We run finishing lines as a service inside our customers' halls, on equipment that we build ourselves. We need a fenced handling cell with three six-axis arms that clips, inspects and marks moulded trim panels.

1. Volume is 60 cells a year. Aim for a build cost of 350,000 dollars each, without the arms' amplifiers and computers, which we supply.
2. Each arm carries 210 kg at its tool flange, because the arms later move to heavier jobs. The wrist centre reaches at least 2.4 m from the base axis. The base makes a full turn, and every axis does at least 80°/s.
3. The tool flange follows ISO 9409-1-125-6-M10.
4. No arm weighs over 1,400 kg. Our hoists stop there.
5. Everything fits a plot of 11 by 7.5 m with doors and gates shut, including what stands outside the fence. The floor is concrete and may be drilled.
6. The panel is 3 mm polypropylene, 980 by 450 mm and 1.1 kg. It has two 10.5 mm holes 610 mm apart, and two slots of 26 by 61 mm, 428 mm apart.
7. Four kinds of loose clip are pushed in, with up to 1.2 kN each.
8. Each panel is photographed and permanently marked.
9. The arms change tools unattended. Work and tools stay held when air or power fails.
10. Guarding follows ISO 10218 and ISO 13855, with a fence at least 2.0 m high. An operator loads panels without opening a gate. The three main axes need end stops that catch a loaded arm at full speed.
11. A damaged wrist is replaced on site, with the rest of the arm left standing.
12. Supplies are 400 V, 230 V, and air at 5 to 6 bar.
13. Our shop and suppliers cover moulding, sheet work, forging, extrusion, turning, welding, die and sand casting, milling, presswork, hardening, electronics and gear cutting, but not tooth grinding.

# The design

**What 210 kg asks of each axis**

The load weighs 2,060 N. With the forearm level it hangs 1,280 + 235 = 1,515 mm ahead of the elbow, which is 3.1 kN m. Forearm and wrist add an estimated 1.7 kN m, so J3 must hold about 4,850 N m. J2 must hold that and about 6,130 N m × sin(lean) more.

J2 and J3 each get a bought 236:1 cycloidal reducer rated for 4,900 N m, and a 30 N m servo motor. That is 30 × 236 = 7,080 N m, or about 6,000 after losses. At 90°/s the J2 motor turns at 15 × 236 = 3,540 rpm, of 4,000.

J1 holds no weight but must accelerate it. The load at 2.89 m has 210 × 2.89² = 1,750 kg m², and I allow as much again for the arm. The reducer's 9,700 N m peak then brings it to 95°/s in about 0.6 s. The motor gives 30 × 93/22 × 45 = 5,700 N m continuously, against the reducer's 3,900.

J4 and J5 are rated for 1,350 N m, which holds the load 655 mm from the J5 axis. J6 has 780 N m, for 380 mm off its axis. The 12 N m motors give 2,200, 1,820 and 1,460 N m through their gears. Each reducer's own main bearings carry its joint's tilting moment.

**Three arms on an 11 m plot**

Arms that never share space would stand 2 × 2,655 = 5.3 m apart. First to third is then 10.6 m, which leaves no room for a fence. So the arms stand in one row, 3,050 and 2,740 mm apart, and their programs must take turns in the overlaps.

Passing a panel from gripper to gripper fails, because both need the same holes and slots. The panels rest in nests between the arms instead. The nest table's middle lies about 1,850 mm from both the middle and the right arm's axis. One nest design serves three tables, which saves cost.

**Holding the shoulder up within 1,400 kg**

Without help J2 would need 4,850 + 6,130 × sin 76° = 10.8 kN m, over twice its rating. A counterweight half a metre behind the axis would weigh 6,130 / (9.81 × 0.5) = 1,250 kg, which is as much as the whole arm.

Four nested springs in a swinging can pull on a crank pin 225 mm behind J2 instead. They give 14.5 kN upright and 29.4 kN at 76°, which is 5.0 to 6.8 kN m × sin(lean). At 30° J2 is left with about 5.2 kN m.

**A wrist that comes off and leaves its motors behind**

Three 13.7 kg motors at the wrist would add 3 × 13.7 × 9.81 × 1.28 = 516 N m to J3, which has 50 to spare. They sit above the elbow's axis, and drive through three concentric shafts. The price is more gears and some coupling between the axes, which the controller corrects.

The wrist has two stub shafts of its own, which plug on to the forearm's shafts through splined sleeves. Nine M10 screws at the neck hold it.

**Catching a runaway arm**

At J2 about 2,870 kg m² at 1.57 rad/s is 3.5 kJ, and gravity adds to it. A rubber block of 100 by 46 mm, at a generous 5 MPa over 30 mm, takes 0.7 kJ. Crushable aluminium honeycomb of that face takes 165 kN × 30 mm = 4.95 kJ. J3 has a smaller one of 2.8 kJ.

A fixed stop at J1 would cost part of the full turn. A dog on the turret therefore trails a slider along a rod, and at each end waits a crush tube of 58 kN × 87 mm = 5 kJ.

**Grippers that hold without air**

Suction alone drops the panel when air fails. Each gripper has three cups to pick it up, and two swing clamps that reach through its slots. Springs shut the clamps with 110 N each, against a panel weight of 11 N. Springs also lock the tool changer. A coupled gripper can be freed only where its stand presses a valve.

There are seven grippers: three on the arms, three in racks and one on the load table. Their four plate outlines, laser-cut from 8 mm aluminium, carry one tooling pattern.

**Clips, pictures and marks**

A clip tool on each arm would drag a feeder's supply through the wrist. Four fixed stations keep bowl feeder, drop tube and ram together, and the arm brings the panel. A 63 mm cylinder with a 20 mm through rod has 2,800 mm², so it gives 1,400 N at 5 bar. Four cameras hang on one crossbar. A laser fires only into a hood that the work must shut.

The first clip lies 123 mm from the nearest rest, on 3 mm plastic. Between rests twice that apart, with all 450 mm of width helping, the bare panel would see 1,200 × 246 / 4 / 675 = 109 MPa, and polypropylene yields near 30. So the grippers that the left and middle arms bring to the stations have a 24 mm pad behind this clip.

The pad leans on the 8 mm plate, 248 mm past its neck, and at 6 bar the ram pushes with 1,680 N. If only the neck's 150 mm of width helped, the plate alone would see 1,680 × 248 / 1,600 = 260 MPa, and welded 6061 yields near 115. Two 8 mm ribs therefore run from the neck's end almost to the pad, 100 mm high at the neck and 40 mm under the panel. They come down to 40 mm at 158 mm from the clip. There one rib with 75 mm of plate has 4,660 mm³, and sees 1,680 × 158 / 4,660 = 57 MPa even if it takes the whole push.

**Loading beside moving arms**

The light curtain stands only about a quarter of a metre from the panel, so the arms' stop decides what else is needed. If the brakes hold the motors' 30 N m, they alone would need 3,500 × 1.66 / 5,700 = 1.0 s at J1, and 2,870 × 1.57 / (7,080 − 5,200) = 2.4 s at J2 on its way down. The drives therefore stop the arm, and the controllers' stop units cut their power 1 s later. Fully loaded, J1 then takes about 0.6 s to stop, as to start. J2 has its reducer's 12,200 N m peak, and takes 2,870 × 1.57 / (12,200 − 5,200) = 0.64 s. The rest of the second is for loads whose centre lies further out.

With that second and 0.1 s for the controls ISO 13855 asks 1,600 × 1.1 + 1,080 = 2,840 mm. A scanner under the load table therefore stops the arms' way into the bay while a person is still 2,600 mm from the curtain. A second scanner watches the floor inside.

**Iron, aluminium and sheet for 180 arms a year**

Base, turret, lower arm, elbow housing and the wrist's two housings are ductile iron, sand-cast with cores. At 180 sets a year patterns pay, where welded boxes would need jigs and long seams each time. Castings get 1.5° of draft and 3 mm of stock on machined faces.

The forearm is cast aluminium. Its 172 by 11 mm tube weighs 15 kg a metre, against 40 in iron, and sees about 14 MPa at rest. Gears are hobbed or milled, case-hardened and lapped in pairs, as we can't grind teeth. Encoder caps are moulded, at 540 a year of each size. Tables are sawn profile, and cabinets are bent sheet.

**Cables through a base that turns**

A straight harness in the swing pipe would be twisted by the full turn. It lies under the deck in a spiral of a turn and a half instead, which J1 winds and unwinds. Above, it loops past shoulder and elbow between lined clamps. No motor cable crosses the wrist. Three hoses and a sensor lead run round it in one conduit.

**Building and mending**

Turret, swing reducer and base go together upside down and are turned over. Lower arm, elbow, forearm, wrist, balancer and harness follow. The finished arm is craned on to a floor plate, and eight M20 screws hold it. Reamed holes beside each joint line up at zero for mastering after a repair. Every grease room has a nipple and an outlet.

**The check**

1. Cost: not costed, which must be done before release. The shared nest and tooling pattern, bought drives, castings and lapped gears serve it.
2. Payload: met, with the reducers' life to be worked out for the heavier jobs. With the forearm level J2 reaches 5.2 kN m, 6% over its life rating. J3's partly estimated 4,850 N m can't be called within its 4,900, and are over once the forearm dips or the load's centre lies further out. Motors and peak ratings hold both at the flange face. With the load's centre about 0.35 m beyond it the J2 motor has only 2% in hand by estimate, so its heat must be worked out from weighed parts. J2 then bears 5.9 kN m. Its life rating stands for 6,000 hours at 15 rpm, which is its full 90°/s, and life falls with the torque to the power 10/3. That leaves 6,000 × (4.9 / 5.9)^(10/3) = 3,200 hours of turning at full speed in the worst pose. Pauses and easier poses stretch this, and hard starts shorten it. Reach is met at 312 + 1,075 × sin 76° + 1,300 = 2,655 mm. The full turn is met, and so is speed, with 90°/s at the slowest axis.
3. Flange: met, with six M10 and a 10 mm pin hole on a 125 mm circle, round an 80 mm recess.
4. Arm mass: met by estimate, 1,240 kg, to be weighed.
5. Plot: met, about 9.7 by 6.6 m over post feet, gate handles and valve. The load table's scanner also watches about 1.7 m of floor in front of the plot, and whoever passes there stops the arms' way into the bay. Most floor anchors are still to be chosen.
6. Panel: not shown beyond nominal size. Locators and clamps use its holes and slots. But both locators are round, with 0.5 mm of play, and 610 mm of polypropylene grows that much in 0.5 / (610 × 0.00012) = 7 K, moulding tolerance aside. One of each pair must be flattened to give way lengthwise.
7. Clips: missed for all but the first. The ram meets 1.2 kN, and by the sums above the first clip's pad and ribs carry it, but both need a test. The places of the other clips aren't given. Each needs a backing pad of its own, with the plate worked out for it.
8. Pictures and marks: to be tested.
9. Holding: met by springs, with 2 × 110 N on the 11 N panel and a changer for 220 kg. Tool change: to be tested.
10. Guarding: the fence's height is met at 2,200 mm, and loading without a gate by a 1,170 mm opening for the 980 mm panel. The mesh is missed: ISO 13857 asks 850 mm behind its 47 mm openings, and the clip rams work about 470 mm behind it. There it needs openings of 40 mm at most, which ask 200 mm. On both sides of the load bay the arms lift panels about 100 mm from the mesh, so there it must give way to closed sheet. Stopping time must be measured on site, and must stay within the 1.1 s for which the load table's scanner is set. This goes for a mains failure too, where J2's brake alone would need 2.4 s: the amplifiers must then stop the arm on the power that its motors give back. All three arms can reach past the fence, so the controllers must limit their space safely. The end stops are missed. At full reach J1's stop has 3,500 × 1.66² / 2 = 4.8 kJ to take, of its 5, and runs out if the drive still pushes. Those of J2 and J3 run out too if their drives push at peak torque. All three absorbers must take the drives' work as well, with their mounts worked out for the greater force, and then need a crash test.
11. Wrist change: met by layout, to be timed.
12. Supplies: partly met. The controllers' mains cables, the floor cables and air hoses to the arms, and the electric feeds to the clip stations, cameras and marker, are still to be added.
13. Processes: teeth are lapped, not ground. The shafts' k5 seats and needle tracks must be hard-turned, as round grinding isn't on the list; whether the shop can do so is still to be asked.

The harness spiral bends tighter than is usual, and needs a life test.

Next to be done, as the model that follows has none of it yet:

1. Larger absorbers for J1 to J3, and their mounts.
2. Backing pads for the other clips.
3. Finer mesh behind the clip stations, and closed sheet on both sides of the load bay.
4. A flattened locator on each gripper.

All four hold up its release.

design.py (build123d, millimetres) builds the pieces and their assembly, and ends with product, the parts list, where each made piece names the folder of its shop programs. Its other words: bodies: what moves as one, the first standing still; joins: how the copies of a body hold; joints: a tree, each at 0 in the pose drawn; stops: copies that meet at the end of a range; loops: pins that close a linkage; couples: gears, screws, belts and cables; springs: their two ends; order: each copy with the way it comes from, and how far; show: about six seconds of the product at work; stands: false if it is held, hung or bolted down; mounted: what a wall, door or bench holds; yearly: how many are made in a year; spec: the ratings, loads, sizes and flows of such a product; drives: what moves each axis; tools: tool points with their payload; harnesses: wires and cables with their ends, holds and runs, cut to length. Part 1 of 8:

FILE: design.py
"""Fenced handling cell with three six-axis arms of the 210 kg class."""

import functools
import math
from bisect import bisect
from collections import defaultdict, namedtuple
from itertools import accumulate

from build123d import *


Round = namedtuple("Round", "start outside inside", defaults=[()])  # a turned shape: steps of (diameter, z at which it ends)
Cut = namedtuple("Cut", "kind at out d depth inner tip", defaults=[0, 0])  # machined seats or holes: their mouths, and the side they open to
Gear = namedtuple("Gear", "module teeth band blank")
Bearing = namedtuple("Bearing", "d od width grams")
Key = namedtuple("Key", "width rise length")
Shaft = namedtuple("Shaft", "blank keys grooves spline")  # keys as (diameter, z), grooves as (diameter, from, to)
Circlip = namedtuple("Circlip", "thickness groove slot lug grams")
Input = namedtuple("Input", "unit bearing start seats face")  # a reducer's input gear, measured from its mitre's apex
Buffer = namedtuple("Buffer", "piece length screws")
Stop = namedtuple("Stop", "r0 r1 y0 y1 dog_w rib lug_top buffer")  # r and y bound the face on which a dog meets its buffer
Motor = namedtuple("Motor", "size name side flange length pilot pcd bolt bolt_length shaft reach key draw cap_d cap_h socket plug")
Reducer = namedtuple("Reducer", "size name od pilot length seat face pcd bolts bolt bolt_length carrier out_pcd group spread out_bolt bore ratio land")

# Axes. In each link's frame x is ahead, y to the left and z up.
SHOULDER_OUT, SHOULDER_UP = 312, 670
LOWER_ARM, ELBOW_OFFSET, FOREARM, FLANGE_OUT = 1075, 225, 1280, 235
RANGES = ((-180, 180), (-60, 76), (-72, 154), (-360, 360), (-125, 125), (-360, 360))  # J3 from square to the lower arm: 362 in all with J2
SPEEDS = (95, 90, 95, 120, 120, 190)
RATED = (3900, 4900, 4900, 1350, 1350, 780)  # the reducers' life ratings; the motors hold more, 6000 N m on J2 and J3
PEAK = (9700, 12200, 12200, 3400, 3400, 1950)  # with the forearm level 210 kg ask 4850 N m of J3, and of J2 6130 x sin(lean) more, which the balancer takes
LEAN = 30
ARM_ROW = 2550
ARMS = {"left": (1820, (53, LEAN, 14, 133, 47, 49)), "middle": (4870, (153, LEAN, -21, 68, -73, 144)), "right": (7610, (74, LEAN, 0, 5, -77, 0))}  # x; heading, J2 to J6
BASE_HEADING = 90

# Fits and shop allowances
PLAY, RUN, PRESS, K5 = 0.06, 0.05, 0.04, 0.012  # on diameter: pilots, journals, press seats, shafts in ball bearings (ISO 286 k5)
GRIP = 0.03  # by which the bore of a pressed gear, and a key seat, is under size
EDGE, STOCK, DRAFT = 0.5, 3, 1.5
BACKLASH = 0.1  # off each gear. The shop grinds no teeth: the pairs are lapped in after hardening
PITCH = {3: 0.5, 4: 0.7, 5: 0.8, 6: 1, 8: 1.25, 10: 1.5, 12: 1.75, 16: 2, 20: 2.5, 24: 1.5, 36: 3}  # M24 is fine
TAP_DRILL = {3: 2.5, 4: 3.3, 5: 4.2, 6: 5, 8: 6.8, 10: 8.5, 12: 10.2, 16: 14, 20: 17.5, 24: 22.5, 36: 33}
CLEAR = {3: 3.4, 4: 4.5, 5: 5.5, 6: 6.6, 8: 9, 10: 11, 12: 13.5, 16: 17.5, 20: 24}
DRILL_POINT, JIG_DRILL_POINT, DRILLED = 140, 118, 16  # on the lathe, wider holes than this are bored

# Servo motors and cycloidal reducers
# The reducers are made to the arm maker's order: ratings and diameters follow the nearest catalogue frame
LARGE = Motor("Large", "AC servo motor 5.5 kW, 30 N m, 100 N m peak, 4000 rpm, 400 V, with brake, absolute encoder and thermal protector", 174, 18, 205, 114, 200, 12, 35, 35, 70, Key(10, 3, 45), 10, 152, 50, 104, 28)
SMALL = Motor("Small", "AC servo motor 2.7 kW, 12 N m, 46 N m peak, 4000 rpm, 400 V, with brake, absolute encoder and thermal protector", 130, 14, 192, 110, 145, 8, 30, 24, 38, Key(8, 3, 24), 8, 116, 45, 74.5, 21)
SWING = Reducer("Swing", "hollow cycloidal reducer RV-C, 3900 N m, 45:1, with main bearings and lip seal", 540, 440, 125, 100, 50, 500, 12, 16, 70, 340, 270, 3, 22, 16, 142, 45, 150)
MAIN = Reducer("Main", "cycloidal reducer RV-500N, 4900 N m, 236:1, with main bearings and lip seal", 325, 270, 138, 86, 41, 298, 16, 12, 65, 240, 190, 4, 18, 16, 56, 236, 150)
WRIST = Reducer("Wrist", "cycloidal reducer RV-F, 1400 N m, 101:1, with main bearings and lip seal", 244, 200, 95, 70, 22, 223, 10, 10, 65, 180, 156, 3, 18, 10, 72, 101, 114)
ROLL = WRIST._replace(bolt_length=70)  # 2.2 diameters of thread in the aluminium forearm
TWIST = Reducer("Twist", "cycloidal reducer RV-80N, 784 N m, 81:1, with main bearings and lip seal", 189, 150, 68, 55, 14, 171, 8, 8, 55, 136, 102, 2, 24, 10, 40, 81, 57)
PILOT_LENGTH, CARRIER_PROUD, RECESS, CORD, CLOCKING_ANGLE = 12, 8, 4, 2.5, 150
BEARINGS = {"6830": Bearing(150, 190, 20, 1150), "6011": Bearing(55, 90, 18, 390), "6008": Bearing(40, 68, 15, 190), "6908": Bearing(40, 62, 12, 110), "6812": Bearing(60, 78, 10, 105), "6204": Bearing(20, 47, 14, 106), "6203": Bearing(17, 40, 12, 65)}
KEY = Key(6, 2.5, 22)  # DIN 6885 A 6 x 6 x 22
CIRCLIPS = {20: Circlip(1.2, 19, 1.3, 4, 1.3), 40: Circlip(1.75, 37.5, 1.85, 6, 6)}  # DIN 471
SHIMS, SHIM_T = {17: 24, 20: 28, 40: 50}, 1  # DIN 988; one behind each mitre gear, picked to set its mesh
DOWEL_D, DOWEL_LENGTH, DOWEL_DEPTH, SHORT_DOWEL_D, SHORT_DOWEL_LENGTH, PIN_SLIP = 12, 40, 18, 10, 24, 0.02  # beside a pilot or a round dowel stands a diamond pin, which only clocks

# Floor plate and base
PLATE, PLATE_T, PLATE_SKIM, ANCHOR_SPAN = (940, 910), 30, 1, 800
FOOT, FOOT_T, BASE_D, BASE_H, DECK, DECK_UNDER = 620, 32, 560, 195, 165, 141
TAIL_END, TAIL_W, TAIL_H = -435, 520, 185
CABLE_ARCH = (250, 112, 60)  # through the drum's wall: width, height, radius
FOOT_BOLTS = [(sx * x, sy * y) for x, y in ((280, 215), (215, 284)) for sx in (1, -1) for sy in (1, -1) if sx > 0 or x < y] + [(-160, 284), (-160, -284)]
FOOT_DOWELS = [(265, -265), (265, 265)]
PANEL, PANEL_T, PANEL_UP = (500, 170), 4, 92
PANEL_SCREWS = [(x, y) for x in (-240, 240) for y in (-65, 65)]
SOCKET, SOCKETS_AT = (112, 36), [(-85, 30), (-85, -30)]  # heavy-duty housing 24B, screws at 130 x 32
BATTERY_BOX, BATTERY_AT, INLET_D, INLET_AT, EARTH_AT = (150, 80), (130, 0), 16, (12, 0), (-190, 0)
EARTH_BOSS, EARTH_SEAT, RING_T = 25, 3, 1  # each earth stud stands on a boss that stays bare of paint; a serrated nut presses the ring terminal on it

# Turret
TABLE_D, TABLE_UNDER, DISH, RIM, DOME, CROWN, DISH_RIBS = 600, DECK + SWING.seat, 302, 326, 350, 368, (60, 150, 215, 300)
SWING_MOTOR_ANGLE, SWING_MOTOR_UP = 260, 460
BARREL_D, BARREL_RIGHT, BARREL_LEFT, SHOULDER_MOTOR_Y, SHOULDER_Y = 430, -120, 70, -10, 153
WALL_RIGHT, WALL_LEFT, TURRET_PARTING = -40, -4, -20
PIVOT_X, BALANCER_Y, CHEEK_IN, CHEEK_OUT = -355, 170, 174, 216
LEFT_CHEEK = [(296, -175, 30, 185, 232), (390, -250, -60, 272, 318), (490, -335, -165, 342, 382), (670, -412, -298, 347, 383)]  # z, x0, x1, y0, y1

# Hard stops, a little beyond each end of an axis
# J2 and J3: a dog on the lower arm crushes a honeycomb buffer on a cast lug, which stops the arm from full speed with its rated load. The buffer is renewed after a crash
SHOULDER_STOP = Stop(222, 268, 0, 100, dog_w=90, rib=60, lug_top=40, buffer=Buffer("Stop buffer", 100, [(-30, 0), (30, 0)]))
ELBOW_STOP = Stop(190, 250, 138, 184, dog_w=50, rib=30, lug_top=45, buffer=Buffer("Elbow stop buffer", 60, [(-15, 0), (15, 0)]))
BUFFER_W, BUFFER_T, BUFFER_SOLE, LUG_FOOT, LUG_TOE, LUG_SUNK, DOG_GUSSET = 46, 60, 8, 80, 45, 20, 50
LUG_RELIEF = (210, 238)  # the heights between which the elbow's upper lug narrows, to pass the J5 motor
OVERRUN, DOG_GAP, SHOULDER_CRUSH = 2, 1, 7  # degrees: from the range's end to the stop of J1, and of J2 and J3; from there until J2's buffer is spent
# J1: a dog under the turret's front meets a slider behind the base, and trails it along a rod, so that the full turn is left. At each end of the rod sits a crush tube:
SWING_DOG, SWING_DOG_W, SWING_DOG_UNDER = (305, 350), 50, 241
SLIDER_X, SLIDER_UP, SLIDER, SLIDER_T, SLIDER_SOLE, HORN_W, HORN_TOP = -320, 214, (70, 49), 40, 188, 24, 261
STOP_ROD_D, STOP_BORE, ABSORBER, STOP_EAR, STOP_EAR_W, STOP_EAR_TOP = 24, 24.25, (44, 125), (210, 250), 60, 244
SLIDER_TRAVEL = round((SWING_DOG_W + HORN_W) / 2 - SLIDER_X * math.sin(math.radians(OVERRUN)))
# J5: the tilt housing meets a pad on either side of the wrist's neck
NECK_PAD, NECK_PAD_X, NECK_FLAT = (42, 32, 4), -149, 53.5

# Lower arm: rows of z, y0, y1, half depth
ARM_ROWS = [(0, 114, 322, 160), (150, 109, 328, 148), (290, 106, 341, 124), (500, 135, 338, 112), (700, 172, 320, 108), (880, 198, 303, 120), (1075, 206, 296, 148)]
ARM_WALL, ARM_FULLNESS = 13, 7
FOOT_HUB_D, FOOT_HUB_RIGHT, FOOT_HUB_LEFT, HEAD_HUB_D, HEAD_HUB_RIGHT, HEAD_HUB_LEFT = 350, 101, 330, 326, 196, 305
ELBOW_Y, HUB_FLOOR, HUB_BOSS, HUB_RIM = 215, 30, 12, 24
CRANK, EAR_R, EARS = 225, 52, ((115, 138), (202, 255))

# Balancer
CAN_D, CAN_WALL, CAN_BACK, CAN_FRONT, CAN_END, TRUNNION_OUT, CAN_PCD = 300, 10, -175, 310, 20, 168, 295
CAN_HOLLOW, CAN_RAMP = ((CAN_D / 2 + 9, CAN_BACK - 20), (CAN_D / 2 + 4, CAN_FRONT)), (70, 100, 60)  # in the lower arm's back: r and z at each end; fall, length and radius of its ramps
# Can and eye stand 6 mm off the raw cheeks and ears. The can is located between the ends of its two pins, on thrust discs in its bores, and the eye floats on the crank pin
SHORT_BUSH, THRUST_DISC, CAN_PLAY = 20, (49, 1.5), 0.5
PIN_D, BUSH_D, PIN_PCD, EYE_W, EYE_R, EYE_SHANK, ROD_THREAD = 50, 55, 76, 52, 45, 125, 36
ROD_BACK, PISTON_FACE, PISTON_HUB, ROD_PIN_AT = -579, -601, -541, -94  # from the eye
ROD_SOCKET, ROD_SOCKET_DEPTH, ROD_PIN_D, ROD_PIN_LENGTH = 19, 14, 8, 50
# Outer diameter, wire, active coils, free length. Together 72 N/mm: 14.5 kN with the arm upright and 29.4 kN at 76 degrees, which is 5000 to 6800 x sin(lean) N m.
# They are shot-peened and preset, work between 345 and 745 MPa, and stay 39 mm or more short of solid. Each sits on a step of its own at both ends, 5 mm from the next
SPRINGS = {"Outer": (272, 23, 6, 630), "Middle": (216, 18, 8, 665), "Inner": (170, 15, 10, 620), "Core": (130, 12, 13.25, 610)}
SPRING_STEP = 6
CRANK_X, CRANK_Z = SHOULDER_OUT - CRANK * math.cos(math.radians(LEAN)) - PIVOT_X, CRANK * math.sin(math.radians(LEAN))
BALANCER_LENGTH = math.hypot(CRANK_X, CRANK_Z)
SPRING_FLOOR = CAN_FRONT - CAN_END - SPRING_STEP * (len(SPRINGS) - 1)
SPRING_FITTED = SPRING_FLOOR - BALANCER_LENGTH - PISTON_FACE

# Elbow housing and forearm
RING_D, RING_LEFT, ELBOW_MOTOR_Y, ELBOW_PARTING = 370, 172, 52, 110
BOX_BACK, BOX_FRONT, BOX_RIGHT, BOX_LEFT, BOX_BOTTOM, BOX_TOP, BOX_WALL, BOX_MOUTH = 232, 380, -156, 140, 82, 385, 12, 170
HAUNCH = [(109, 130, 345, 20), (88, 195, 338, 62), (54, 236, 330, 84)]  # y, x0, x1, z of its underside
WRIST_MOTOR_ANGLES = {"Roll": 135, "Bend": 53, "Twist": 217}  # about the J4 axis, from the left over the top
ROOT_D, ROOT_T, ROOT_PCD, ROOT_BOLTS, TUBE_D, TUBE_WALL, ROLL_X, PLATE_BOSS_X, PLATE_BOSS_UP = 270, 22, 240, 10, 172, 11, 1032, 740, 100
NOSE_BORE, SEAL_RING_X, SEAL_RING_D, SEAL = 74, 905, 170, (60, 80, 8)  # a seal at each end keeps the tube dry

# Wrist, from its centre
NECK_D, NECK_FLANGE_D, NECK_FLANGE_T, NECK_BORE, HEAD_RIGHT, BEND_Y = 106, 200, 24, 84, -78, 153
CROSS_X, TWIST_X, BRIDGE_BACK, BRIDGE_HALF, CASE_R, CASE_IN, CASE_FLOOR, CASE_OUT, CARTRIDGE_SEAT = 115, 215, 126, 72, 78, 80, 102, 132, 92
SIDE_R, SIDE_T, COVER_T, CARTRIDGE_PCD = 106, 30, 5, 70
SIDE_SCREWS, SIDE_DOWELS = ([(143, y) for y in row] for row in ((-37, -13, 13, 37), (-58, 58)))
COVER_SCREWS = [(-71, 0), (0, 71), (0, -71), (CROSS_X, 71), (CROSS_X, -71), (CROSS_X + 71, 0)]
TOOL_PCD = 125  # ISO 9409-1-125-6-M10
MITRE_MODULE, SMALL_MITRE, LARGE_MITRE = 3, (18, 11), (26, 13)  # teeth, face width
SMALL_MITRE_END, LARGE_MITRE_END, SMALL_SEAT = 45, 80, 17
WHEEL_X = {"Twist": 258, "Bend": 296, "Roll": 332}
HUB, NEEDLE_D, NEEDLE_W, LARGE_NEEDLE_D, LARGE_NEEDLE_W, THRUST_T, THRUST_WASHER_T, END_PLAY = 28, 26, 16, 47, 20, 4, 1.5, 0.2
REAR_BEARING_X, BEND_BEARING_X, NECK_BEARINGS = WHEEL_X["Roll"] + HUB, 317, (LARGE_MITRE_END + SHIM_T, 160)

# Three shafts run one inside the other through the forearm, each on a bearing at both ends; the twist shaft's span of 700 whirls at 4900 rpm, twice its speed.
# The wrist has two stubs of its own, measured back from its centre, and plugs on with splined sleeves. Gears sit on keys
BEND_BACK, BEND_FRONT, TWIST_FRONT, ROLL_FRONT, ROLL_SHOULDER = WHEEL_X["Twist"] + HUB + THRUST_T + END_PLAY, 1005, 1036, 972, 921
TWIST_COLLAR, BEND_STUB_END, TWIST_STUB_END, RUN_OUT = 49, 211, 242, 10
BEND_STUB_START = TWIST_COLLAR + THRUST_T + END_PLAY
SPLINES = {"Bend": (37, 20, 50), "Twist": (17, 16, 25)}  # teeth of module 1, length, the sleeve's diameter


def splined(axis, start, steps, end, bores, key, circlip):
    """A shaft that ends in a spline, with a neck for the hob to run out in. The circlip is (size, z)."""
    (teeth, length, _), ring = SPLINES[axis], CIRCLIPS[circlip[0]]
    *steps, land = steps
    neck = end - length - RUN_OUT
    grooves = [(ring.groove, circlip[1], circlip[1] + ring.slot), (teeth - 3, neck, end - length)]
    return Shaft(Round(start, (*steps, (land, neck), (teeth + 2, end)), bores), [key], grooves, Gear(1, teeth, (end - length, end), None))


def needle_seats(start, end):
    return (NEEDLE_D, start + NEEDLE_W), (25, end - NEEDLE_W), (NEEDLE_D, end)


SHAFTS = {
    "Twist": splined("Twist", WHEEL_X["Twist"] - 1, [(SMALL_SEAT + K5, WHEEL_X["Twist"] + HUB), 20], TWIST_FRONT, (), (SMALL_SEAT, 271), (20, BEND_FRONT + THRUST_WASHER_T + END_PLAY)),
    "Bend": splined("Bend", BEND_BACK, [(40 + K5, 335), (41, 945), 40], BEND_FRONT, needle_seats(BEND_BACK, BEND_FRONT), (40, 304), (40, BEND_BEARING_X + BEARINGS["6908"].width)),
    "Roll": Shaft(Round(WHEEL_X["Roll"] + 1, ((55 + K5, REAR_BEARING_X + BEARINGS["6011"].width), (SEAL[0], 395), (61, 898), (SEAL[0] + K5, ROLL_SHOULDER), (55, ROLL_FRONT)), ((43, ROLL_FRONT - LARGE_NEEDLE_W), (LARGE_NEEDLE_D, ROLL_FRONT))),
                  [(55, 347), (55, 936)], [], None),
}
STUBS = {
    "Twist": splined("Twist", 22, [(SMALL_SEAT + K5, SMALL_MITRE_END + SHIM_T), (32, TWIST_COLLAR), 20], TWIST_STUB_END, (), (SMALL_SEAT, 33.8), (20, BEND_STUB_END + THRUST_WASHER_T + END_PLAY)),
    "Bend": splined("Bend", BEND_STUB_START, [(40 + K5, NECK_BEARINGS[0] + BEARINGS["6008"].width), (46, NECK_BEARINGS[1]), 40 + K5], BEND_STUB_END, needle_seats(BEND_STUB_START, BEND_STUB_END),
                    (40, 67), (40, NECK_BEARINGS[1] + BEARINGS["6008"].width)),
}

# The input gears of J5 and J6 each run in two ball bearings in their reducer's carrier, one on either side of their teeth
INPUTS = {"Bend": Input(WRIST, "6008", 48, (LARGE_MITRE_END + SHIM_T, 135), BEND_Y), "Twist": Input(TWIST, "6203", 22, (SMALL_MITRE_END + SHIM_T, 84), TWIST_X - CROSS_X)}
ROLL_BEARING_X = SEAL_RING_X + 5

SWING_PINION = Gear(3, 22, (131, 165), Round(12, ((52, 131), (72, 165)), ((35, 70), (11, 120), (18, 165))))
CENTRE_GEAR = Gear(3, 93, (297, 325), Round(297, ((285, 325), (162, 330), (150 + GRIP, 350)), ((140, 299), (104, 315), (138, 350))))
WRIST_PINIONS = {
    "Twist": Gear(2.5, 32, (24, 46), Round(8, ((40, 24), (85, 46)), ((24, 38), (9, 46)))),
    "Bend": Gear(2.5, 32, (62, 84), Round(8, ((40, 62), (85, 84)), ((24, 38), (9, 46), (15, 84)))),
    "Roll": Gear(2.5, 32, (98, 120), Round(8, ((40, 98), (85, 120)), ((24, 38), (9, 46), (15, 120)))),
}
WRIST_WHEELS = {
    "Twist": Gear(2.5, 48, (0, 18), Round(0, ((125, 18), (36, HUB)), ((SMALL_SEAT - GRIP, HUB),))),
    "Bend": Gear(2.5, 48, (0, 18), Round(-5, ((56, 0), (125, 18), (48, BEND_BEARING_X - WHEEL_X["Bend"])), ((40 - GRIP, BEND_BEARING_X - WHEEL_X["Bend"]),))),
    "Roll": Gear(2.5, 58, (0, 18), Round(BEND_BEARING_X - WHEEL_X["Roll"], ((76, 0), (150, 18), (66, HUB)), ((BEARINGS["6908"].od, -3), (55 - GRIP, HUB)))),  # its collar carries the bend shaft
}
TRANSFER_GEAR = Gear(2.5, 46, (106, 126), Round(98, ((30, 106), (120, 126)), ((20 - GRIP, 126),)))
CABLE_PIPE = Round(DECK - 8, ((160 - PLAY, DECK), (100, 372)), ((90, 372),))
GUIDE_D, GUIDE_T, GUIDE_BORE, GUIDE_SCREWS, CLAMP_REACH, BUNDLE_D = 150, 16, 76, [(0, -64), (0, 64)], 80, 37
NECK_CARTRIDGE = Round(NECK_BEARINGS[0], ((NECK_BORE - 1, 160), (NECK_BORE + 2 * GRIP, 240), (112, 248)), ((68, 96), (61, NECK_BEARINGS[1]), (68, 176), (72, 248)))
BEVEL_CARTRIDGE = Round(36, ((59, 56), (60 + K5, CARTRIDGE_SEAT), (80, 98)), ((47, 50), (41, 84), (47, 98)))
SEAL_RING = Round(SEAL_RING_X - 5, ((100, SEAL_RING_X), (SEAL_RING_D - PLAY, ROLL_BEARING_X + 10)), ((SEAL[1], SEAL_RING_X - 5 + SEAL[2]), (72, ROLL_BEARING_X), (BEARINGS["6812"].od, ROLL_BEARING_X + 10)))
TOOL_FLANGE = Round(-3, ((160 - PLAY, FLANGE_OUT - TWIST_X),), ((TWIST.carrier, 0), (0, 12), (80, FLANGE_OUT - TWIST_X)))
SPRING_SPIGOTS = [(outer - 2 * wire - 1, PISTON_FACE + SPRING_STEP * k) for k, (outer, wire, *_) in enumerate(SPRINGS.values(), 1)]
SPRING_SOCKETS = [(outer + 2, SPRING_FLOOR + SPRING_STEP * k) for k, (outer, *_) in enumerate(SPRINGS.values())][1:]
PISTON = Round(PISTON_FACE - 12, ((272, PISTON_FACE), *SPRING_SPIGOTS, (90, PISTON_HUB)), ((72, ROD_BACK + 14), (PIN_D, PISTON_HUB)))
SPRING_SEAT = Round(SPRING_FLOOR, ((277, CAN_FRONT - CAN_END - SPRING_STEP), (268, CAN_FRONT - CAN_END)), tuple(SPRING_SOCKETS))
ROD = Round(ROD_BACK, ((68, ROD_BACK + 14), (PIN_D + PRESS, PISTON_HUB), (PIN_D - RUN, -EYE_SHANK), (31, 7 - EYE_SHANK), (ROD_THREAD, 43 - EYE_SHANK)))
TRUNNION_PIN = Round(TRUNNION_OUT - SHORT_BUSH - 1 + THRUST_DISC[1] + CAN_PLAY - CHEEK_OUT, ((PIN_D - RUN, 0), (96, 8)))
CRANK_PIN = Round(EARS[0][0] + 2 - EARS[1][1], ((PIN_D - RUN, 0), (96, 8)))
PLATE_SPACER = Round(0, ((30, BOX_TOP - ELBOW_OFFSET - PLATE_BOSS_UP),), ((9, BOX_TOP - ELBOW_OFFSET - PLATE_BOSS_UP),))
TIE_POST, TIE_OFFSET, UPPER_BUNDLE_D, POST_CLAMP_W, POST_CLAMP_FOOT, ELBOW_REACH = 110, 28, 30, 24, 3, 38

# Valve plate on the elbow
VALVE_PLATE, VALVE_T = [(20, -135, 10), (330, -135, 40), (800, -70, 15), (800, 70, 15), (330, 115, 40), (20, 115, 10)], 8
VALVE_SCREWS, HOSE_POSTS = [(335, -90), (335, 70)], {"supply": (620, 62), "tool": (780, -45)}
SIGNAL_BOX, SIGNAL_BOX_AT, SIGNAL_SCREWS = (260, 230, 90), (165, -10), [(-100, 0), (100, -70)]
VALVE_BLOCK, VALVE_BLOCK_X, VALVE_BLOCK_SCREWS, REGULATOR, REGULATOR_X, PORT_UP = (170, 120, 85), 490, [(-95, 0), (95, 0)], (44, 64, 95), 690, 40
BOARD, BOARD_HOLES, BOARD_UP = (90, 60, 1.6), [(x, y) for x in (-40, 40) for y in (-25, 25)], 8

# Free lengths of the arm's harness, by the plug or tie that each run leads to
# Under the deck it lies in a spiral of a turn and a half between two clamps. The turret takes the inner clamp round, so J1 bends the spiral and twists nothing in the pipe
COIL_OUTER, COIL_INNER, COIL_TURN = (215, 270, 30), (110, 90, 90), 540  # the clamps' radius, angle and height; degrees from one to the other
DRIVER_BAR, DRIVER_Y, DRIVER_SEAT, DRIVER_BEND, DRIVER_FOOT, DRIVER_END, DRIVER_TIE, DRIVER_SCREWS = (25, 8), 30, 376, 12, 106, 76, 135, [(0, 75), (0, 95)]
FREE_LENGTH = {"power": 242, "signal": 240, "earth": 380, "battery": 260, "outer": 350, "inner": 1300, "pipe": 320, "swing": 295, "pedestal": 424, "shoulder": 670, "head": 1185, "elbow": 835, "board": 305, "valves": 250, "air": 230, "fork": 220, "supply": 525, "regulator": 275, "manifold": 102}
for number, lengths in enumerate(((205, 200), (540, 485), (410, 360), (225, 235), (230, 190), (180, 215)), 1):
    FREE_LENGTH[f"J{number} power"], FREE_LENGTH[f"J{number} encoder"] = lengths

# Fence. Each run starts at a post, heads off at an angle with the cell on its left, and lists its bays; a negative bay is a gate.
LONG, MEDIUM, SHORT, STUB = 1525, 1220, 915, 305
CELL_X, CELL_Y, MOUTH_X = 6 * LONG + STUB, 2 * LONG + 2 * MEDIUM, 2 * MEDIUM + 3 * LONG
FENCE_RUNS = [
    ((0, 0), 0, (MEDIUM, -MEDIUM, LONG, LONG, LONG)),
    ((MOUTH_X, 0), -90, (SHORT,)),
    ((MOUTH_X + MEDIUM, -SHORT), 90, (SHORT,)),
    ((MOUTH_X + MEDIUM, 0), 0, (MEDIUM,)),
    ((CELL_X, 0), 90, (MEDIUM, -MEDIUM, LONG, LONG)),
    ((CELL_X, CELL_Y), 180, (*[LONG] * 6, STUB)),
    ((0, CELL_Y), -90, (LONG, LONG, MEDIUM, MEDIUM)),
]
GATES = {"front gate": ((MEDIUM, 0), 0, 1), "side gate": ((CELL_X, 2 * MEDIUM), -90, -1)}  # hinge post, heading when shut, side on which the cell lies
STRIKE_POSTS = {"front gate": (2 * MEDIUM, 0), "side gate": (CELL_X, MEDIUM)}
GATE_OPEN, GATE_SWING, GATE_PIVOT, HINGES_UP, LATCH_UP = 60, 175, (10, 40), (330, 1950), 1125
BOX_SCREWS, BUTTON_UP, GUARD_LOCK_H, RIVET_D, RIVET_HEAD = 60, 900, 28.5, 9, 1.5  # what a post carries has a screw 60 above and below its middle
BOLT, BOLT_TIP, BOLT_THROW, BOLT_PEG, LATCH_T, LOCK_HEAD, ESCAPE_D = (36, 18), (16, 45), 30, (14, -148.5), 6, (27, 87, 63), 12
FINGER_GUARD, CURTAIN, CURTAIN_SEAMS = (160, 70), (200, 1930), (440, 1895)  # the curtain's lowest beam lies 230 above the floor
BUTTON_POST, VALVE_POST, POST_BOX, CABLE_BRIDGE = (MOUTH_X, -SHORT), (CELL_X - 2 * LONG, CELL_Y), (46, 45), (1000, 110, 20)
POST, POST_WALL, POST_TOP, POST_FOOT, POST_FOOT_T = 50, 3, 2226, 150, 8
FRAME, FRAME_WALL, FRAME_BOTTOM, FRAME_TOP, FRAME_SCREWS_UP, MESH_PITCH, MESH_WIRE = 30, 2, 150, 2200, (500, 1850), 50, 3

# Tables and stands of slotted profile
LEG, RAIL_W, TOP_T, PAD, PAD_T, LOW_RAIL_UP = 80, 40, 15, (90, 140), 10, 140
RAIL_WASHER, RAIL_SCREW_LENGTH = (32, 6), 110  # captive on each rail's screw: it bridges the leg's slot and its lips, and puts 15 kN on 260 mm2 of solid wall
Table = namedtuple("Table", "length depth legs")  # the front legs' length, and the rear ones'
LOW, STATION, TALL = Table(1040, 760, (465, 465)), Table(610, 455, (945, 945)), Table(1040, 720, (1150, 1383))
LOW_H, STATION_H = (PAD_T + table.legs[0] + TOP_T for table in (LOW, STATION))
SLOPE = math.degrees(math.atan((TALL.legs[1] - TALL.legs[0]) / (TALL.depth - LEG)))  # the tall table's top leans 20 degrees toward the left arm
SHOE_H, SHOE_SCREW, SHOE_FLOOR = 35, 22, 10  # it lies on four wedges
STATION_ROW, STATIONS_X, TABLE_ROW = 5180, (680, 1610, 4405, 5305), 3790
CENTRE_TABLE_AT, NEST_TABLE_AT, TALL_TABLE_AT = Pos(3325, TABLE_ROW, 0), Pos(6225, TABLE_ROW, 0), Pos(3160, 4845, 0)
LOAD_TABLE_AT, SKEW_TABLE_AT = Pos(MOUTH_X + MEDIUM / 2, -490, 0), Pos(8770, 720, 0) * Rot(0, 0, 41)

# The load table, the nest table and the tall table carry the same nest; its y points to the arm that serves it. The panel lies with two feet in the saddles of the pads,
# with its nose on the buffer of the slim post, and with two tongues on the blocks, against their ledges
NEST_H, NEST_POSTS, NEST_BLOCKS, SLIM_POST_AT = 240, [(-308, -120), (308, -120)], [(-175, 210), (175, 210)], (0, -215)
NEST_POST_H, NEST_PAD_W, SADDLE_W, SADDLE_UP, NEST_PAD_FLOOR = 135, 80, 96, 90, 35
NEST_PAD_HALF = [(45, 0), (78, 45, 25), (78, 104, 12), (SADDLE_W / 2 + 14, 104), (SADDLE_W / 2, SADDLE_UP, 10)]
NEST_BLOCK_W, BLOCK_SEAT, BLOCK_LEDGE, BLOCK_SCREWS = 70, 115, 32, [(0, -25), (0, 25)]
NEST_BLOCK = [(-55, 0), (55, 0), (55, 135, 5), (BLOCK_LEDGE + 10, 135), (BLOCK_LEDGE, BLOCK_SEAT, 10), (-25, BLOCK_SEAT, 10), (-55, 60, 20)]
SLIM_POST, SLIM_POST_H, CONE_H, NEST_BUFFER, BUFFER_STUD = 40, 140, 60, (65, 40), 80
NEST_CONE = [(4.5, 0), (SLIM_POST / 2, 0), (30, CONE_H - 12), (30, CONE_H - 1), (29, CONE_H), (4.5, CONE_H)]
EDGE_BAR, EDGE_BARS, EDGE_BAR_SCREWS = (30, 230, 25), [(-490, 30), (490, 30)], [(0, -90), (0, 90)]
CORNER_PAD, CORNER_PAD_HOLE, CORNER_PAD_SCREW = 50, 16, (-15, -15)  # each lies round one of the top's screws
DATUM_PIN, DATUM_PIN_AT = (16, 55), (-410, -295)  # the arms are taught on this pin, and check their tools in the ring of the bracket
RING_BRACKET, RING_BRACKET_AT, RING_BRACKET_SCREWS, RING_HOLE = (60, 50, 115), (397, -290), [(-16, 28), (16, 28)], 28
# The work: a moulded panel
WORK_T, WORK_RIM, TONGUE_W, WORK_FOOT_W = 3, (25, 14), 40, 50
WORK_HALF = [(50, -203), (176, -150), (186, -215), (290, -150), (375, -135, 60), (467, -107, 50), (490, 20, 20), (455, 70, 20), (330, 85)]
WORK_WINDOW_HALF = [(40, -168), (180, -120), (260, -80)]

# Racks: a flat beam with a fork at each end. The third is taller, and its beam lies off its column
STAND_PLATE, STAND_T, RACK_H, PARK_H = 300, 12, 750, 880
RACKS = [(Pos(1820, 1635, 0), RACK_H, 0), (Pos(4880, 1635, 0), RACK_H, 0), (Pos(8440, 2500, 0) * Rot(0, 0, 92), PARK_H, 1)]  # place, column, pair of holes
RACK_W, RACK_T, RACK_HANG, RACK_SKEW, RACK_COLUMNS = 200, 15, 370, -10, [(0, 0), (0, 60)]
FORK_W, FORK_REACH, FORK_PLAY = 228, 90, 3
COLUMN_SCREWS, CROSS_SCREWS_UP = [(-32, 0), (32, 0)], (-10, 10)
GANTRY_AT, GANTRY_PLATE, GANTRY_H, CROSSBAR, CROSSBAR_SIDE, CAMERAS_X = Pos(7115, 4990, 0) * Rot(0, 0, 27), 620, 1875, 1210, 40, (-425, -200, 200, 425)
CAMERA_ROD = Round(-270, ((20 + PRESS, 130),))
GANTRY_FLANGE, SOLE_HOLES, ANCHOR_H, ANCHOR_WASHER = 190, 0.8, 32, (13, 37, 3)
MARKER_AT, MARKER_PLATE, MARKER_H, MARKER_POSTS, MARKER, SUPPLY_AT = Pos(8520, 5265, 0), (420, 380), 1340, [(-120, 95), (120, 95)], (150, 130, 520), Pos(8180, 5230, 0)
COLUMN_HOLE, MARKER_SUPPLY, MARKER_HOOD = {GANTRY_H: 1470, MARKER_H: 1080}, (220, 130, 110), 45
CAMERA_HUB = (60, 150, 35)  # behind the column
GUSSET, GUSSET_T, GUSSET_HOLES, TERMINAL_BOX, TERMINAL_BOX_AT = (45, 60, 80), 6, (28, 55), (130, 70, 60), (-70, 5)

# Station heads
HEAD_BACK, HEAD_SCREWS, COLUMN_D, COLUMN_SEAT, COLUMN_H = 135, [(-62, 0), (62, 0)], 50, 70, 980
HEAD_PLATE, HEAD_PLATE_T = [(-130, 470), (215, 470), (215, 1010), (190, 1010), (180, 955, 8), (160, 955, 8), (150, 990), (130, 990), (110, 940), (-130, 940)], 10
COLUMN_FOOT = [(22.5, 0), (79.5, 0), (80, 0.5), (80, 19), (79, 20), (52, 20), (36, 150), (25.5, 150), ((COLUMN_D - PRESS) / 2, 149.5), ((COLUMN_D - PRESS) / 2, COLUMN_SEAT), (22, COLUMN_SEAT), (22, 0.5)]
# The feeder lets one clip at a time down the track into the nosepiece, and the ram pushes it through the jaws into the work: 1680 N at 6 bar
SETTER_REACH, HOUSING, HOUSING_WALL, HOUSING_BOTTOM, HOUSING_TOP, SETTER_T = 310, 90, 4, 652, 865, 12
SETTER_FRAME = [(-35, 600), (-35, 940), (-120, 940, 20), (-200, HOUSING_TOP, 20), (-340, HOUSING_TOP), (-340, HOUSING_BOTTOM), (-200, HOUSING_BOTTOM, 40), (-130, 600, 20)]  # y, z
SETTER_WINDOW, CYLINDER_PLATE, SETTER_SCREW_SPAN, ROD_HOLE = (-235, -95, 700, 820, 25), (125, 110), 56.5, 30  # screws as on an ISO 15552 cylinder of bore 63
CYLINDER_D, CYLINDER_BORE, BARREL_WALL, CYLINDER_CAP_H, CYLINDER_FLANGE, CRIMP_H, PISTON_H, SETTER_STROKE = 80, 63, 1.5, 35, (76, 12), 8, 25, 200
RAM_D, RAM_TOP, RAM_TIP, RAM_THREAD, RAM_STUD, RAM_RELIEF, ROD_TOP, STROKE_NUT = 20, 850, 590, 12, 18, 5, 1440, (30, 40)
NOSEPIECE, NOSEPIECE_BOTTOM, JAWS_D, JAWS_END, CLIP_PORT_UP, CLIP_PORT, TRACK_SOCKET = 70, 500, 28, 440, 530, 70, 15
TRACK_D, TRACK_WALL, TRACK_R, TRACK_START, TRACK_BENDS, TRACK_LEAD, TRACK_OFF = 25, 2.5, 75, (85, -95), (60, 45), 55, 110  # its upright run lies 110 from the ram
SETTER_VALVE, SETTER_VALVE_AT, SETTER_VALVE_SCREWS = (130, 130, 42), (25, 850), [(30, -40), (30, 40)]

# Grippers: z runs from the tool flange, and the plate lies toward +x. On a plate, x runs across and y from the flange
CHANGER_D, MASTER_H, CHANGER_H, CHANGER_SCREWS, ADAPTER_W, ADAPTER_T, NECK, NECK_WALL, NECK_LENGTH = 160, 45, 85, [(x, y) for x in (-42, 42) for y in (-42, 42)], 210, 12, 150, 8, 160
SWIVEL_D, SWIVEL_BORE, SWIVEL_BAND, STAY_W, STAY_T, STAY_BACK, CONDUIT_D, CONDUIT_OUT = 176, 148, (12, 38), 30, 6, 34, 22, 165
CHANGER_PINS, CHANGER_PIN_D, CHANGER_PORT_UP = [(-55, 0), (55, 0)], 10, 65
# Four plates carry one pattern of tooling, each at its own distance from the flange. Cups, rests, locators and clamp arms face the work, and only their stems and cylinders stand on the back
Pattern = namedtuple("Pattern", "name half shift neck_below ends", defaults=[False, ()])  # the neck may lie on the work's side, behind the panel; ends: two more rests
GRIPPER_T, PLATE_BACK = 8, 135
SLIM = Pattern("Slim", [(155, 195, 30), (465, 320, 30), (470, 445, 30), (353, 465, 60)], 70, ends=[(-440, 285), (440, 285)])
DEEP = Pattern("Deep", [(290, PLATE_BACK, 30), (415, 205, 40), (435, 425, 60), (235, 590, 60)], 145, neck_below=True)
SHORT_PLATE = Pattern("Short", [(130, PLATE_BACK, 30), (375, 400, 50), (340, 495, 50), (150, 595, 150)], 120)
WIDE = Pattern("Wide", [(130, PLATE_BACK, 30), (450, 480, 30), (450, 670, 30), (230, 755, 60), (60, 770, 40)], 280)
ARM_GRIPPERS, RACK_GRIPPERS = {"left": DEEP, "middle": DEEP, "right": SHORT_PLATE}, (SLIM, SLIM, WIDE)
NEST_ORIGIN = 306  # where the nest's origin lies in the pattern, when a gripper is seated on the panel
CLIP_AT = (58, 360)  # the first clip's place in the pattern, between two cups
# The deep grippers go to the clip stations. A pad backs the panel behind that clip, and two ribs take the ram's 1680 N from the plate to the neck's side walls
CLIP_PAD_D, RIBS_X = 24, ((NECK_WALL - NECK) / 2, (NECK - NECK_WALL) / 2)
GRIPPER_RIB = [(0, 0), (230, 0), (230, 10), (200, 40), (90, 40), (0, 100)]  # from the neck's end, and from the plate
CUP_ROW, CLAMP_ROW, CUPS_X, CLAMP_X, REST_REACH, LOCATORS = 350, 337, (-115, 0, 115), 214, 35, [(-305, 250), (305, 250)]
# The panel sinks 3 mm into the cups, on to the rests and the locators' shoulders. Each clamp's arm goes through a slot in it, swings under it, and pulls it against a rest.
# Without a panel the arms shut on the rests, so on one their springs have 3 mm in hand. Nothing stands more than 32 beyond the panel, which lies 115 or more above a table
FITTING_THREAD, CUP_STEM, CUP_D, CUP_H, SEAT_H, REST_D, STUD_OUT, LOCATOR = 24, (22, 70), 44, 50, 47, 16, 45, (10, 22)
CLAMP_D, CLAMP_H, CLAMP_BORE, CLAMP_ROD, CLAMP_PISTON, CLAMP_PORT_UP, CLAMP_ARM_W, CLAMP_ARM_T = 40, 65, 25, 16, (-55, -35), 50, 20, 8
CLAMP_STROKE, CLAMP_SWING, CLAMP_LIFT = 8, 90, 10  # straight out, and then aside on a helix
CLAMP_HEAD_D, CLAMP_HEAD_T = 20, 4  # the rod's head is captive in the piston
EJECTOR, EJECTOR_Y, EJECTOR_SCREWS = (145, 30, 23), 240, [(-30, 0), (30, 0)]
TOOL_HOSES = {"outlets": 215, "sensors": 640, "loop": 1570, "ports": 80, "contacts": 92}  # free lengths
# The air that unlocks the changer has two ways. A bare master's bypass valve is open, so its balls draw in to take up a gripper. A coupled gripper holds that valve shut,
# and the air must then pass a plunger valve on the gripper, which only its stand presses open: in the adapter for a rack, in the plate for the load table.
# Beside that one a self-sealing port meets the load table's dock, which holds the clamps open while the gripper is parked there
NOSED, NOSE, PLUNGER, PLUNGER_OUT, RACK_VALVE_AT, TABLE_VALVE_AT, DOCK_PORT_AT = (24, 30), (12, 12), (6, 25), 3, (55, 88), (100, 220), (100, 260)
LOOP_SAG = {"left": 230, "middle": 470, "right": 490}
# In a rack a gripper's adapter lies on the fork, on two pins
PARK_PIN_D, PARK_PIN_H, PARK_PIN_STUD, PARK_HOLE, RACK_PINS = 12, 20, 12, 12.5, [(-45, -88), (-45, 88)]
DOCK, DOCK_AT = (40, 80, NEST_H + WORK_T + SEAT_H + GRIPPER_T - NOSE[1]), (-TABLE_VALVE_AT[0], SLIM.shift + NEST_ORIGIN - (TABLE_VALVE_AT[1] + DOCK_PORT_AT[1]) / 2)

# Two safety scanners hang under the load table, and look out between its rails, 295 above the floor. One watches the floor inside the cell. The other stops the arms' way
# into the bay 2600 before the curtain: ISO 13855 asks 1600 mm/s x 1.1 s + 1080 = 2840 from the gripper, and the curtain gives 270 of it
SCANNER, SCANNER_Y, SCANNER_SCREWS = (110, 200), 220, [(-35, 0), (35, 0)]

# Cabinets
CONTROLLER, CONTROLLER_KNEE, CONTROLLER_SLOPE, CONTROLLERS_X, CONTROLLER_BACK = (750, 550, 1170), 840, 10, (4000, 4918, 8860), -135
CONTROLLER_LIP = 25  # stands along the top's rear edge
OPERATOR_PANEL, OPERATOR_UP, OPERATOR_SCREWS, STOP_AT, START_AT = (690, 270), 170, [(-330, 0), (330, 0)], (280, 85), (205, 85)
BREAKER_AT, LOCK_AT, BLANK_AT, HOOKS_AT, STEM_D, BACK_NUT_T = (268, 530), (315, 637), (87, 637), [(-250, 595), (-148, 595)], 22, 5
KNUCKLE_D, KNUCKLE_H, KNUCKLE_OUT, DOOR_INSET, SPINDLE_D, TONGUE, CATCH, CATCH_T, MULLION_W, MULLION_END = 14, 40, 10, 1, 14, 45, (30, 40), 3, 60, (200, 25)
DOOR_SWINGS = {"controller 1 door": 240, "controller 2 door": 160, "controller 3 door": 118, "PLC left door": 160, "PLC right door": 100}  # just short of what each would meet
PLC, PLC_LEGS, PLC_AT, PLC_DOOR_T, PLC_DOOR_GAP = (1230, 470, 1540), 300, Pos(6235, -140, 0), 20, 24
TERMINALS, TERMINALS_BELOW, BUTTON_DEPTH, SCREEN_DEPTH = (60, 40, 30), 130, 45, 40  # behind the doors
SCREEN, SCREEN_AT, SCREEN_SCREWS, HANDLE_AT, EYES_AT = (290, 210), (-30, 210), (276, 160), (224, -30), [(-550, -235), (550, -235)]
GLAND_PLATE, GLAND_AT, GLAND_SCREWS, GLAND_RIM = (160, 500), (-115, 295), (140, 480), 22  # on the controller's right side
GLANDS_UP, GLAND_D, PLC_GLANDS, PLC_GLAND_Y = (-145, -50, 45, 140), 40, {"mains": -400, "left": -70, "right": 70}, -36  # safety cable, mains and the arm's two cables
VENT, VENT_PITCH, VENT_ROWS, VENTS_X, VENT_INSET = (220, 8), 20, 5, (-130, 130), 120  # in the backs, low and high
RAIL_UNIT, UNIT_UP, STOP_UNIT_X, TIE_MOUNT = (90, 110, 100), 450, 150, (28, 6)
PLC_UNIT, PLC_CABLES, MAIN_SWITCH, MAIN_SWITCH_AT, MAINS_GLAND_D, MAINS_D = (250, 110, 100), {"left": 4, "right": 11}, (36, 84, 70), (-280, 300), 20, 7.1
HANG_LIFT = 32  # a door is hung from this far above its place
DOOR_FRAME_W, DOOR_LIFT = 35, 10  # a frame inside the controller's opening carries the hinges' pull, and the door shuts on it, 12 above the floor

TO_LEFT, TO_RIGHT, AHEAD, ASTERN, OVER = Rot(-90, 0, 0), Rot(90, 0, 0), Rot(0, 90, 0), Rot(0, -90, 0), Rot(180, 0, 0)
HERE = Location()


# ---- Features


def spin(angle):
    return Rot(0, 0, angle)


def lift(z):
    return Pos(0, 0, z)


def polar(r, angle):
    return r * math.cos(math.radians(angle)), r * math.sin(math.radians(angle))


def circle_of(pcd, count, start=None):
    return [polar(pcd / 2, (180 / count if start is None else start) + 360 * k / count) for k in range(count)]


def corners(x, y):
    return [(sx * x / 2, sy * y / 2) for sx, sy in ((-1, -1), (1, -1), (1, 1), (-1, 1))]


def point(place, x=0, y=0, z=0):
    return (place * Pos(x, y, z)).position


def way(place, x=0, y=0, z=1):
    return point(place, x, y, z) - point(place)


def outline(points):
    """A sketch through (x, y) or (x, y, corner radius)."""
    area = sum(a[0] * b[1] - a[1] * b[0] for a, b in zip(points, [*points[1:], points[0]]))
    with BuildSketch() as sketch:
        Polygon(*[p[:2] for p in points][:: 1 if area > 0 else -1], align=None)
        for x, y, radius in (p for p in points if len(p) > 2 and p[2]):
            fillet(sketch.vertices().sort_by_distance((x, y, 0))[0], radius)
    return sketch.sketch


def oblong(x0, x1, y0, y1, radius=0):
    return outline([(x0, y0, radius), (x1, y0, radius), (x1, y1, radius), (x0, y1, radius)])


def discs(d, at=((0, 0),)):
    with BuildSketch() as sketch:
        with Locations(*at):
            Circle(d / 2)
    return sketch.sketch


def obround(x0, x1, radius):
    with BuildSketch() as sketch:
        with Locations(((x0 + x1) / 2, 0)):
            SlotCenterToCenter(x1 - x0, 2 * radius)
    return sketch.sketch


def pad(sketch, z0, z1, place=HERE, mode=Mode.ADD):
    """Extrudes a sketch from z0 to z1 of a place."""
    extrude(sketch.moved(place * lift(z0)), z1 - z0, dir=way(place), mode=mode)


def pocket(sketch, z0, z1, place=HERE):
    pad(sketch, z0, z1, place, Mode.SUBTRACT)


def drafted(sketch, parting, *ends, place=HERE, mode=Mode.ADD):
    """Extrudes a sketch from the parting to each end, with draft."""
    halves = [Solid.extrude_taper(sketch.face(), (0, 0, abs(end - parting)), DRAFT) for end in ends]
    add([(half if end > parting else half.mirror(Plane.XY)).moved(place * lift(parting)) for half, end in zip(halves, ends)], mode=mode)


def spun(points, place=HERE, mode=Mode.ADD):
    """Revolves a section of (r, z) about the z of a place."""
    revolve(outline(points).moved(place * TO_RIGHT), Axis(point(place), way(place)), mode=mode)


def section_of(shape, edge=EDGE):
    """The half section of a turned shape, with a lead-in chamfer on every corner but those of drilled holes."""
    if not isinstance(shape, Round):
        return shape

    def stairs(steps):
        return [(d / 2, z) for (d, end), begin in zip(steps, [shape.start, *(s[1] for s in steps)]) for z in (begin, end)]

    sharp, points = stairs(shape.outside) + stairs(shape.inside or ((0, shape.outside[-1][1]),))[::-1], []
    for a, b, c in zip([sharp[-1], *sharp], sharp, [*sharp[1:], sharp[0]]):
        convex = (b[0] - a[0]) * (c[1] - b[1]) > (b[1] - a[1]) * (c[0] - b[0])
        if edge and convex and 2 * b[0] > DRILLED and min(math.dist(a, b), math.dist(b, c)) > 2 * edge:
            points += [tuple(u + (v - u) * edge / math.dist(b, n) for u, v in zip(b, n)) for n in (a, c)]
        else:
            points.append(b)
    return points


def turned(shape, place=HERE, edge=EDGE):
    spun(section_of(shape, edge), place)


def groove(d, od, z0, z1, place=HERE):
    spun(section_of(Round(z0, ((od, z1),), ((d, z1),)), 0), place, Mode.SUBTRACT)


def cuts(kind, place, at, d, top, floor, inner=0):
    return Cut(kind, [point(place, x, y, top) for x, y in at], way(place, z=math.copysign(1, top - floor)), d, abs(top - floor), inner)


def seat(place, d, top, floor, inner=0):
    """A round seat or face, machined from top down to floor; inner is the opening that is there before."""
    return cuts("seat", place, [(0, 0)], d, top, floor, inner)


holes, taps, spots, reams = (functools.partial(cuts, kind) for kind in ("hole", "tap", "spot", "ream"))


def drill_depth(cut):
    return cut.depth + {"tap": 3 * PITCH.get(cut.d, 0), "ream": 0.5}.get(cut.kind, 0)


def drill_size(cut):
    return {"tap": TAP_DRILL.get(cut.d), "ream": cut.d - 0.25}.get(cut.kind, cut.d)


def drill_tip(cut):
    return 0 if cut.kind in ("seat", "spot") or cut.d > 25 else drill_size(cut) / 2 / math.tan(math.radians((cut.tip or DRILL_POINT) / 2))


def machine(*features):
    """Cuts seats, spot faces, and drilled, reamed and tapped holes."""
    for cut in features:
        steps = [(0, 0), (cut.d / 2, 0), (cut.d / 2, -cut.depth)]
        if cut.kind in ("tap", "ream"):
            steps += [(drill_size(cut) / 2, -cut.depth), (drill_size(cut) / 2, -drill_depth(cut))]
        with BuildPart() as tool:
            spun([*steps, (0, -drill_depth(cut) - drill_tip(cut))], spin(7))
        with Locations(*[Plane(at, z_dir=cut.out) for at in cut.at]):
            add(tool.part, mode=Mode.SUBTRACT)


def threads(*features):
    return [{"male": False, "d": c.d, "pitch": PITCH[c.d], "from": at, "to": at - c.out * c.depth} for c in features if c.kind == "tap" for at in c.at]


def stud(d, z0, z1):
    return [{"male": True, "d": d, "pitch": PITCH[d], "from": [0, 0, z0], "to": [0, 0, z1]}]


def keyway(d, z0, z1, key=KEY):
    pocket(oblong(0, d / 2 + key.rise + 0.3, -key.width / 2, key.width / 2), z0, z1)


def key_outline(z, key=KEY, under=0):
    half = (key.length - key.width) / 2
    return obround(-z - half, -z + half, (key.width - under) / 2)


def key_seat(d, z):
    """Width P9, so that the key is driven in tight."""
    pocket(key_outline(z, KEY, GRIP), d / 2 + KEY.rise - KEY.width, d, AHEAD)


def fitted_key(d, z, key=KEY):
    pad(key_outline(z, key, 0.04), d / 4, d / 2 + key.rise, AHEAD)


def gap_flank(module, teeth):
    """Root radius, and (radius, half angle) along the involute flank of a tooth gap; pressure angle 20."""
    pitch, angle = module * teeth / 2, math.radians(20)
    base, root = pitch * math.cos(angle), pitch - 1.25 * module
    first = max(base, root + 0.1 * module)
    radii = [first + (pitch + 1.2 * module - first) * (k / 5) ** 1.5 for k in range(6)]
    half = (math.pi * module / 2 + BACKLASH) / (2 * pitch) - math.tan(angle) + angle
    return root, [(r, half + math.tan(math.acos(base / r)) - math.acos(base / r)) for r in radii]


def gap_wire(module, teeth, spot):
    root, flank = gap_flank(module, teeth)
    left, right = ([spot(r, side * a) for r, a in flank] for side in (1, -1))
    floor = Wire.make_polygon([right[0], spot(root, -flank[0][1]), spot(root, flank[0][1]), left[0]], close=False)
    return Wire([Edge.make_spline(left), Edge.make_line(left[-1], right[-1]), Edge.make_spline(right[::-1]), *floor.edges()])


def spur_teeth(gear):
    wire = gap_wire(gear.module, gear.teeth, lambda r, a: Vector(r * math.cos(a), r * math.sin(a), gear.band[0]))
    with PolarLocations(0, gear.teeth, 180 / gear.teeth):
        add(Solid.extrude(Face(wire), (0, 0, gear.band[1] - gear.band[0])), mode=Mode.SUBTRACT)


def spline_outline(teeth):
    """The broached hole that slides on a hobbed spline of module 1."""
    first, _, *flank = gap_flank(1, teeth)[1]
    half = [(r, math.degrees((math.pi + BACKLASH) / teeth - a)) for r, a in (first, *flank)]
    return [polar(r, 360 * k / teeth + side * a) for k in range(teeth) for side in (-1, 1) for r, a in half[::-side]]


def mitre_cone(mitre):
    """Cone distance of a mitre gear, and the scale of its teeth at their inner end."""
    distance = MITRE_MODULE * mitre[0] / math.sqrt(2)
    return distance, 1 - mitre[1] / distance


def on_cone(mitre, height, across=0, share=1):
    """A point at a height over the pitch cone, whose apex is the origin."""
    distance = mitre_cone(mitre)[0]
    return Vector((distance + height) / math.sqrt(2), across, (distance - height) / math.sqrt(2)) * share


def mitre_blank(mitre, bore, hub):
    toe = mitre_cone(mitre)[1]
    rim = [on_cone(mitre, h * MITRE_MODULE, 0, s) for h, s in ((-1.6, toe), (1, toe), (1, 1), (-2, 1))]
    return [(bore / 2, rim[0].Z), *((p.X, p.Z) for p in rim), (hub[0][0], rim[-1].Z), *hub]


def mitre_teeth(mitre):
    distance, toe = mitre_cone(mitre)
    ends = [gap_wire(MITRE_MODULE, mitre[0] * math.sqrt(2), lambda r, a: on_cone(mitre, r * math.cos(a) - distance, r * math.sin(a), share)) for share in (0.9 * toe, 1.08)]
    with PolarLocations(0, mitre[0], 180 / mitre[0]):
        add(Solid.make_loft(ends, ruled=True), mode=Mode.SUBTRACT)
